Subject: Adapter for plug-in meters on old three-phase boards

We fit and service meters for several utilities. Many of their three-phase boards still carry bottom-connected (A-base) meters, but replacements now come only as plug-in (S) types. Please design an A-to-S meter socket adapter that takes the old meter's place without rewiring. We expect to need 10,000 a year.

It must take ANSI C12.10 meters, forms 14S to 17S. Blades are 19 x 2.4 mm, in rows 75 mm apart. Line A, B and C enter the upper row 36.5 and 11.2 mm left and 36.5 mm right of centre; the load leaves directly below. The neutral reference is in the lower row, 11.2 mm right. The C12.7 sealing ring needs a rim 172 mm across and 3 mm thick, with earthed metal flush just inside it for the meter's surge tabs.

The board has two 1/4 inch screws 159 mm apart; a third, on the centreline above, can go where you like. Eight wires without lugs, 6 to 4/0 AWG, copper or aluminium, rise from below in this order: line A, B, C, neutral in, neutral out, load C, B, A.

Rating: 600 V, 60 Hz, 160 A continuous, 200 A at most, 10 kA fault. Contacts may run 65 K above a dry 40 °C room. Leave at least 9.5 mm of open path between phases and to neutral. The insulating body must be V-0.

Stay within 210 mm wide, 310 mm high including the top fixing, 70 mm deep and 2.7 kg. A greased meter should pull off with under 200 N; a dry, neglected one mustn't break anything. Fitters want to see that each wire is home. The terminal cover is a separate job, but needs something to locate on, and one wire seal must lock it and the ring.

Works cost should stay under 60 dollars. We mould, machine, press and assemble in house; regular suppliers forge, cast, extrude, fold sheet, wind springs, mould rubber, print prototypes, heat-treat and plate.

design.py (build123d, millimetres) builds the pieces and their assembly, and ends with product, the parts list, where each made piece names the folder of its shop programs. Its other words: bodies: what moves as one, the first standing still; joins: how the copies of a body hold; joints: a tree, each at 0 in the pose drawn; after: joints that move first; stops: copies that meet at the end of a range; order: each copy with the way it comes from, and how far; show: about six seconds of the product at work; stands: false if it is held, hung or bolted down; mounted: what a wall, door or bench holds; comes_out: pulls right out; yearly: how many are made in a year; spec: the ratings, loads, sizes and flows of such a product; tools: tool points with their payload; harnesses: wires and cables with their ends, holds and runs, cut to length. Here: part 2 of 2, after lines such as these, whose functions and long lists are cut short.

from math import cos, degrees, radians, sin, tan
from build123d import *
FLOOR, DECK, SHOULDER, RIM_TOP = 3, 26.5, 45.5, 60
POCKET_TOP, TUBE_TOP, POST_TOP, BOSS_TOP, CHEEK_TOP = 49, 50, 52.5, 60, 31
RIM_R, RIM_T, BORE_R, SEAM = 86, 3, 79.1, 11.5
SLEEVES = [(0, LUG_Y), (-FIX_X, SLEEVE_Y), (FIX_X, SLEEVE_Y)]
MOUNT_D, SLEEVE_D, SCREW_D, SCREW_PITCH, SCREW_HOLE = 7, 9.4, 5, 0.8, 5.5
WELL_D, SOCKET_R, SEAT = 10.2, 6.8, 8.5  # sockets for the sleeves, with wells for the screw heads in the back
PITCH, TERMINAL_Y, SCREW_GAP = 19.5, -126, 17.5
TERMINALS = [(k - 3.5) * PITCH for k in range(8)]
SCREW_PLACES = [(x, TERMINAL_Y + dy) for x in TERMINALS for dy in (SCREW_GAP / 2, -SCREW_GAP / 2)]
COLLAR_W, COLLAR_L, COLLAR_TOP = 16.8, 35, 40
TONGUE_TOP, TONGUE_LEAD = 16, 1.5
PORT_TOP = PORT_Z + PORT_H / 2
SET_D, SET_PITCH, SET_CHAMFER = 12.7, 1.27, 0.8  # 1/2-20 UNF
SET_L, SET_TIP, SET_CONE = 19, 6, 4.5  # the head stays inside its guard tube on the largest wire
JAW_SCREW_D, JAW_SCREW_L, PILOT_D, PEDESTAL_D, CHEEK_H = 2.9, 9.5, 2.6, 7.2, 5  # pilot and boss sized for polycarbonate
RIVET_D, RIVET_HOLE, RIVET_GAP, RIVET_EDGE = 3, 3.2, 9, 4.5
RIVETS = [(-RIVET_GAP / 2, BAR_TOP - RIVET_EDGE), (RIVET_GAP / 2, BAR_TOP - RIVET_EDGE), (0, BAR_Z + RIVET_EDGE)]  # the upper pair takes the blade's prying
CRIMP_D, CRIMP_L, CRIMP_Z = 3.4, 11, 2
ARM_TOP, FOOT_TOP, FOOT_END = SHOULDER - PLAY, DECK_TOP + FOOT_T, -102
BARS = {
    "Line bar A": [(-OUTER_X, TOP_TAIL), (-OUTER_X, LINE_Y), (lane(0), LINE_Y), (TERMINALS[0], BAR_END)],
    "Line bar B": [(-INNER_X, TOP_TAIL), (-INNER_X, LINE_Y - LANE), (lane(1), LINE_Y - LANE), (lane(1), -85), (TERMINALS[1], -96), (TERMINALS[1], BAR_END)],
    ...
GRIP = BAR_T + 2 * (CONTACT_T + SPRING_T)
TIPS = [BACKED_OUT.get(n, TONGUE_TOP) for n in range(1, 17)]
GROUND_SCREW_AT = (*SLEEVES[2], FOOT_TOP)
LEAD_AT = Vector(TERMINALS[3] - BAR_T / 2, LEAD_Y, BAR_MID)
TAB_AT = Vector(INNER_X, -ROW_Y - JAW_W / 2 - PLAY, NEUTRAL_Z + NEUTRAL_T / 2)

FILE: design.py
def pair(piece, k):
    return [f"{piece}-{2 * k + 1}", f"{piece}-{2 * k + 2}"]


def turns(tip, to):
    """Degrees that take a set screw's tip from one height to another."""
    return 360 * (to - tip) / SET_PITCH


def clamps(first, last, to):
    """Both screws of these terminals, with their tips at that height."""
    return {f"clamp {k + 1}": turns(TIPS[k], to) for k in range(2 * first, 2 * last)}


def put(copies, way=(0, 0, 1), travel=70):
    return {"put": copies, "from": way, "travel": travel}


def terminal(k):
    """A collar slides onto its tongue, and two set screws are run down to hold it there."""
    return [put([f"Collar-{k + 1}"], (0, -1, 0), 40), put(pair("Set screw", k), travel=30)]


def phase_group(k, name):
    """A bar takes its contacts, springs and rivets, then its collar."""
    leaves = [put([copy], (way, 0, 0), 4) for piece in ("Jaw contact", "Jaw spring") for copy, way in zip(pair(piece, k), (1, -1))]
    rivets = [f"Rivet-{len(RIVETS) * k + n + 1}" for n in range(len(RIVETS))]
    return {"group": name, "steps": [{"put": [f"{name}-1"]}, *leaves, put(rivets, (1, 0, 0), 15), *terminal(TERMINALS.index(BARS[name][-1][0]))]}


SET_SCREWS = [f"Set screw-{n}" for n in range(1, 17)]
CONDUCTORS = [*list(BARS)[:3], "Neutral link", "Neutral link", *list(BARS)[3:]]  # by terminal
GREY, TIN = "#9a9c9a plastic", "tin"
product = {
    "name": "Polyphase A-to-S meter socket adapter",
    "yearly": 10000,
    "pieces": {
        "Rear housing": {"folder": "rear_housing", "material": "PC V0", "finish": GREY},
        "Shield": {"folder": "shield", "material": "PC V0", "finish": "clear"},
        "Rim filler": {"folder": "rim_filler", "material": "PC V0", "finish": GREY},
        "Ground frame": {"folder": "ground_frame", "material": "zinc", "finish": "zinc",
                         "threads": [{"male": False, "d": SCREW_D, "pitch": SCREW_PITCH, "from": [x, y, FOOT_TOP], "to": [x, y, SEAT]} for x, y in SLEEVES]},
        **{name: {"folder": name.lower().replace(" ", "_"), "material": "copper ETP", "finish": TIN} for name in [*BARS, "Neutral link"]},
        "Neutral jaw": {"folder": "neutral_jaw", "material": "phosphor bronze", "finish": TIN},
        "Jaw contact": {"folder": "jaw_contact", "material": "copper ETP", "finish": TIN},  # hard-rolled strip; its cut edges are tinned too
        "Jaw spring": {"folder": "jaw_spring", "material": "stainless spring steel 301", "finish": "stainless steel"},
        "Collar": {"folder": "collar", "material": "aluminium 6061-T6", "finish": TIN,
                   "threads": [{"male": False, "d": SET_D, "pitch": SET_PITCH, "from": [0, y, COLLAR_TOP], "to": [0, y, PORT_TOP]} for y in (-SCREW_GAP / 2, SCREW_GAP / 2)]},
        "Set screw": {"folder": "set_screw", "material": "bolt steel 23MnB4", "finish": "brass",  # yellow-passivated zinc plate
                      "threads": [{"male": True, "d": SET_D, "pitch": SET_PITCH, "from": [0, 0, SET_CONE], "to": [0, 0, SET_L]}]},
        "Hanger": {"folder": "hanger", "material": "structural steel S355", "finish": "zinc steel"},
        "Label": {"folder": "label", "material": "PET", "finish": "#ddd9cc plastic"},
        "Rivet": {"bought": f"RIVET {RIVET_D}x{GRIP:g}"},  # bought with one head and set after fitting; named and drawn as set
        "Frame screw": {"bought": "ISO7045 M5x12"},
        "Frame washer": {"bought": "DIN137 M5", "finish": "zinc steel"},
        "Jaw screw": {"bought": f"TAPPING {JAW_SCREW_D}x{JAW_SCREW_L}"},
        "Link screw": {"bought": "ISO7045 M3x6"},
        "Link washer": {"bought": "DIN137 M3", "finish": "zinc steel"},
        "Ring terminal": {"bought": "bare crimp ring terminal M3, 1.5 mm2", "material": "copper", "finish": TIN, "grams": 0.6},
        "Receptacle": {"bought": "bare push-on receptacle 4.8 x 0.8, 1.5 mm2", "material": "brass", "finish": TIN, "grams": 0.6},
        "Ground screw": {"bought": "slotted hex grounding screw M5 x 10 with serrated flange", "material": "steel", "finish": "#7fb5bd paint", "grams": 3,  # green-dyed zinc plate; serrations undrawn
                         "threads": [{"male": True, "d": SCREW_D, "pitch": SCREW_PITCH, "from": [0, 0, 0], "to": [0, 0, -10]}]},
    },
    "bodies": {"frame": ["Rear housing-1"], **{f"screw {k + 1}": [copy] for k, copy in enumerate(SET_SCREWS)}, "ground screw": ["Ground screw-1"]},
    "joins": [["Rim filler-1", "Shield-1", "snap"], ["Label-1", "Ground frame-1", "glue"],
              ["Receptacle-1", "Neutral jaw-1", "press"]],  # its rolled edges spring on the tab; the dimple that catches in the tab's hole is undrawn
    "joints": [*[{"name": f"clamp {k + 1}", "type": "screw", "on": "frame", "moves": f"screw {k + 1}", "at": [*SCREW_PLACES[k], z], "axis": [0, 0, 1], "pitch": SET_PITCH,
                  "range": [turns(z, TONGUE_TOP), turns(z, TUBE_TOP + 1)], "comes_out": True} for k, z in enumerate(TIPS)],
               {"name": "ground", "type": "screw", "on": "frame", "moves": "ground screw", "at": GROUND_SCREW_AT, "axis": [0, 0, 1], "pitch": SCREW_PITCH, "range": [0, 13 * 360], "comes_out": True}],
    "order": [
        {"put": ["Rear housing-1"]},
        *[step for k, name in enumerate(BARS) for step in (phase_group(k, name), put([f"@{name}"]))],
        put(["Neutral jaw-1"]), put(["Jaw screw-1"]),
        {"group": "neutral", "steps": [{"put": ["Neutral link-1"]}, *[put([copy], (-1, 0, 0), 10) for copy in ("Ring terminal-1", "Link washer-1", "Link screw-1")], *terminal(3), *terminal(4)]},
        put(["@neutral"]), put(["Receptacle-1"], (0, -1, 0), 8), put(["Shield-1"]), put(["Ground frame-1"]),
        put(["Hanger-1"], (0, 0, -1), 20), *[put([f"{piece}-{n}" for n in (1, 2, 3)], (0, 0, -1), 30) for piece in ("Frame washer", "Frame screw")],
        put(["Rim filler-1"]), put(["Ground screw-1"]),
        {"put": ["Label-1"], "path": [[-2, -2, 0], [0, 0, 40]]},
    ],
    "harnesses": [{"name": "Neutral lead", "after": "Receptacle-1",
                   "ends": {"jaw": {"on": "Neutral jaw-1", "drawn": "Receptacle-1", "by": "spade 4.8", "at": TAB_AT + (0, -CRIMP_L, 0), "out": [0, -1, 0]},
                            "link": {"on": "Neutral link-1", "drawn": "Ring terminal-1", "by": "ring M3", "at": LEAD_AT + (-CRIMP_Z, CRIMP_L, 0), "out": [0, 1, 0], "row": [-1, 0, 0]}},
                   "runs": [["jaw", 47, [4, -67, 17], [-8, -71, 16], [-15, -80, 14], "link"]],
                   "wires": [["N", "jaw.1", "link.1", "AWG16 600 V white", 0.1]]}],
    "show": [{"move": clamps(0, 8, PORT_TOP) | {"ground": 7 * 360}, "seconds": 2},
             *[{"move": clamps(first, last, TONGUE_TOP + 6), "seconds": 1} for first, last in ((0, 3), (3, 5), (5, 8))],
             {"move": {"ground": 0}, "seconds": 1}],
    "stops": [*[{"joint": f"clamp {k + 1}", "at": turns(z, TONGUE_TOP), "between": [SET_SCREWS[k], f"{CONDUCTORS[k // 2]}-1"]} for k, z in enumerate(TIPS)],
              {"joint": "ground", "at": 0, "between": ["Ground screw-1", "Ground frame-1"]}],
    "stands": False, "mounted": ["Rear housing-1", "Hanger-1"],  # in use these lie on a meter board, screwed through the feet and the keyhole
    "spec": {"volts": 600, "amps": 200, "hz": 60, "ka": 10, "watts_lost": 22, "grams": 2400,  # 200 A at most; the loss is at 160 A, the continuous rating
             "mates": [["Shield-1", "socket meter", [0, 0, RIM_TOP], [0, 0, 1]], ["Rear housing-1", "meter sealing ring"], ["Ground frame-1", "A-base mounting"]],
             "swap": {"pull": [0, 0, 1], "grip": "Rear housing-1", "live": False, "tools": True},
             "loads": [{"on": "Rear housing-1", "newtons": 40, "way": [0, -1, 0], "at": [0, RIM_R - 2, RIM_TOP]},  # the meter's weight
                       {"on": "Shield-1", "newtons": 380, "way": [0, 0, 1], "at": [0, 0, DECK]},  # the meter being pulled from dry jaws
                       {"joint": "clamp 1", "newton_metres": 13.6}]},  # UL 486A torque for a 3/16 inch socket
}
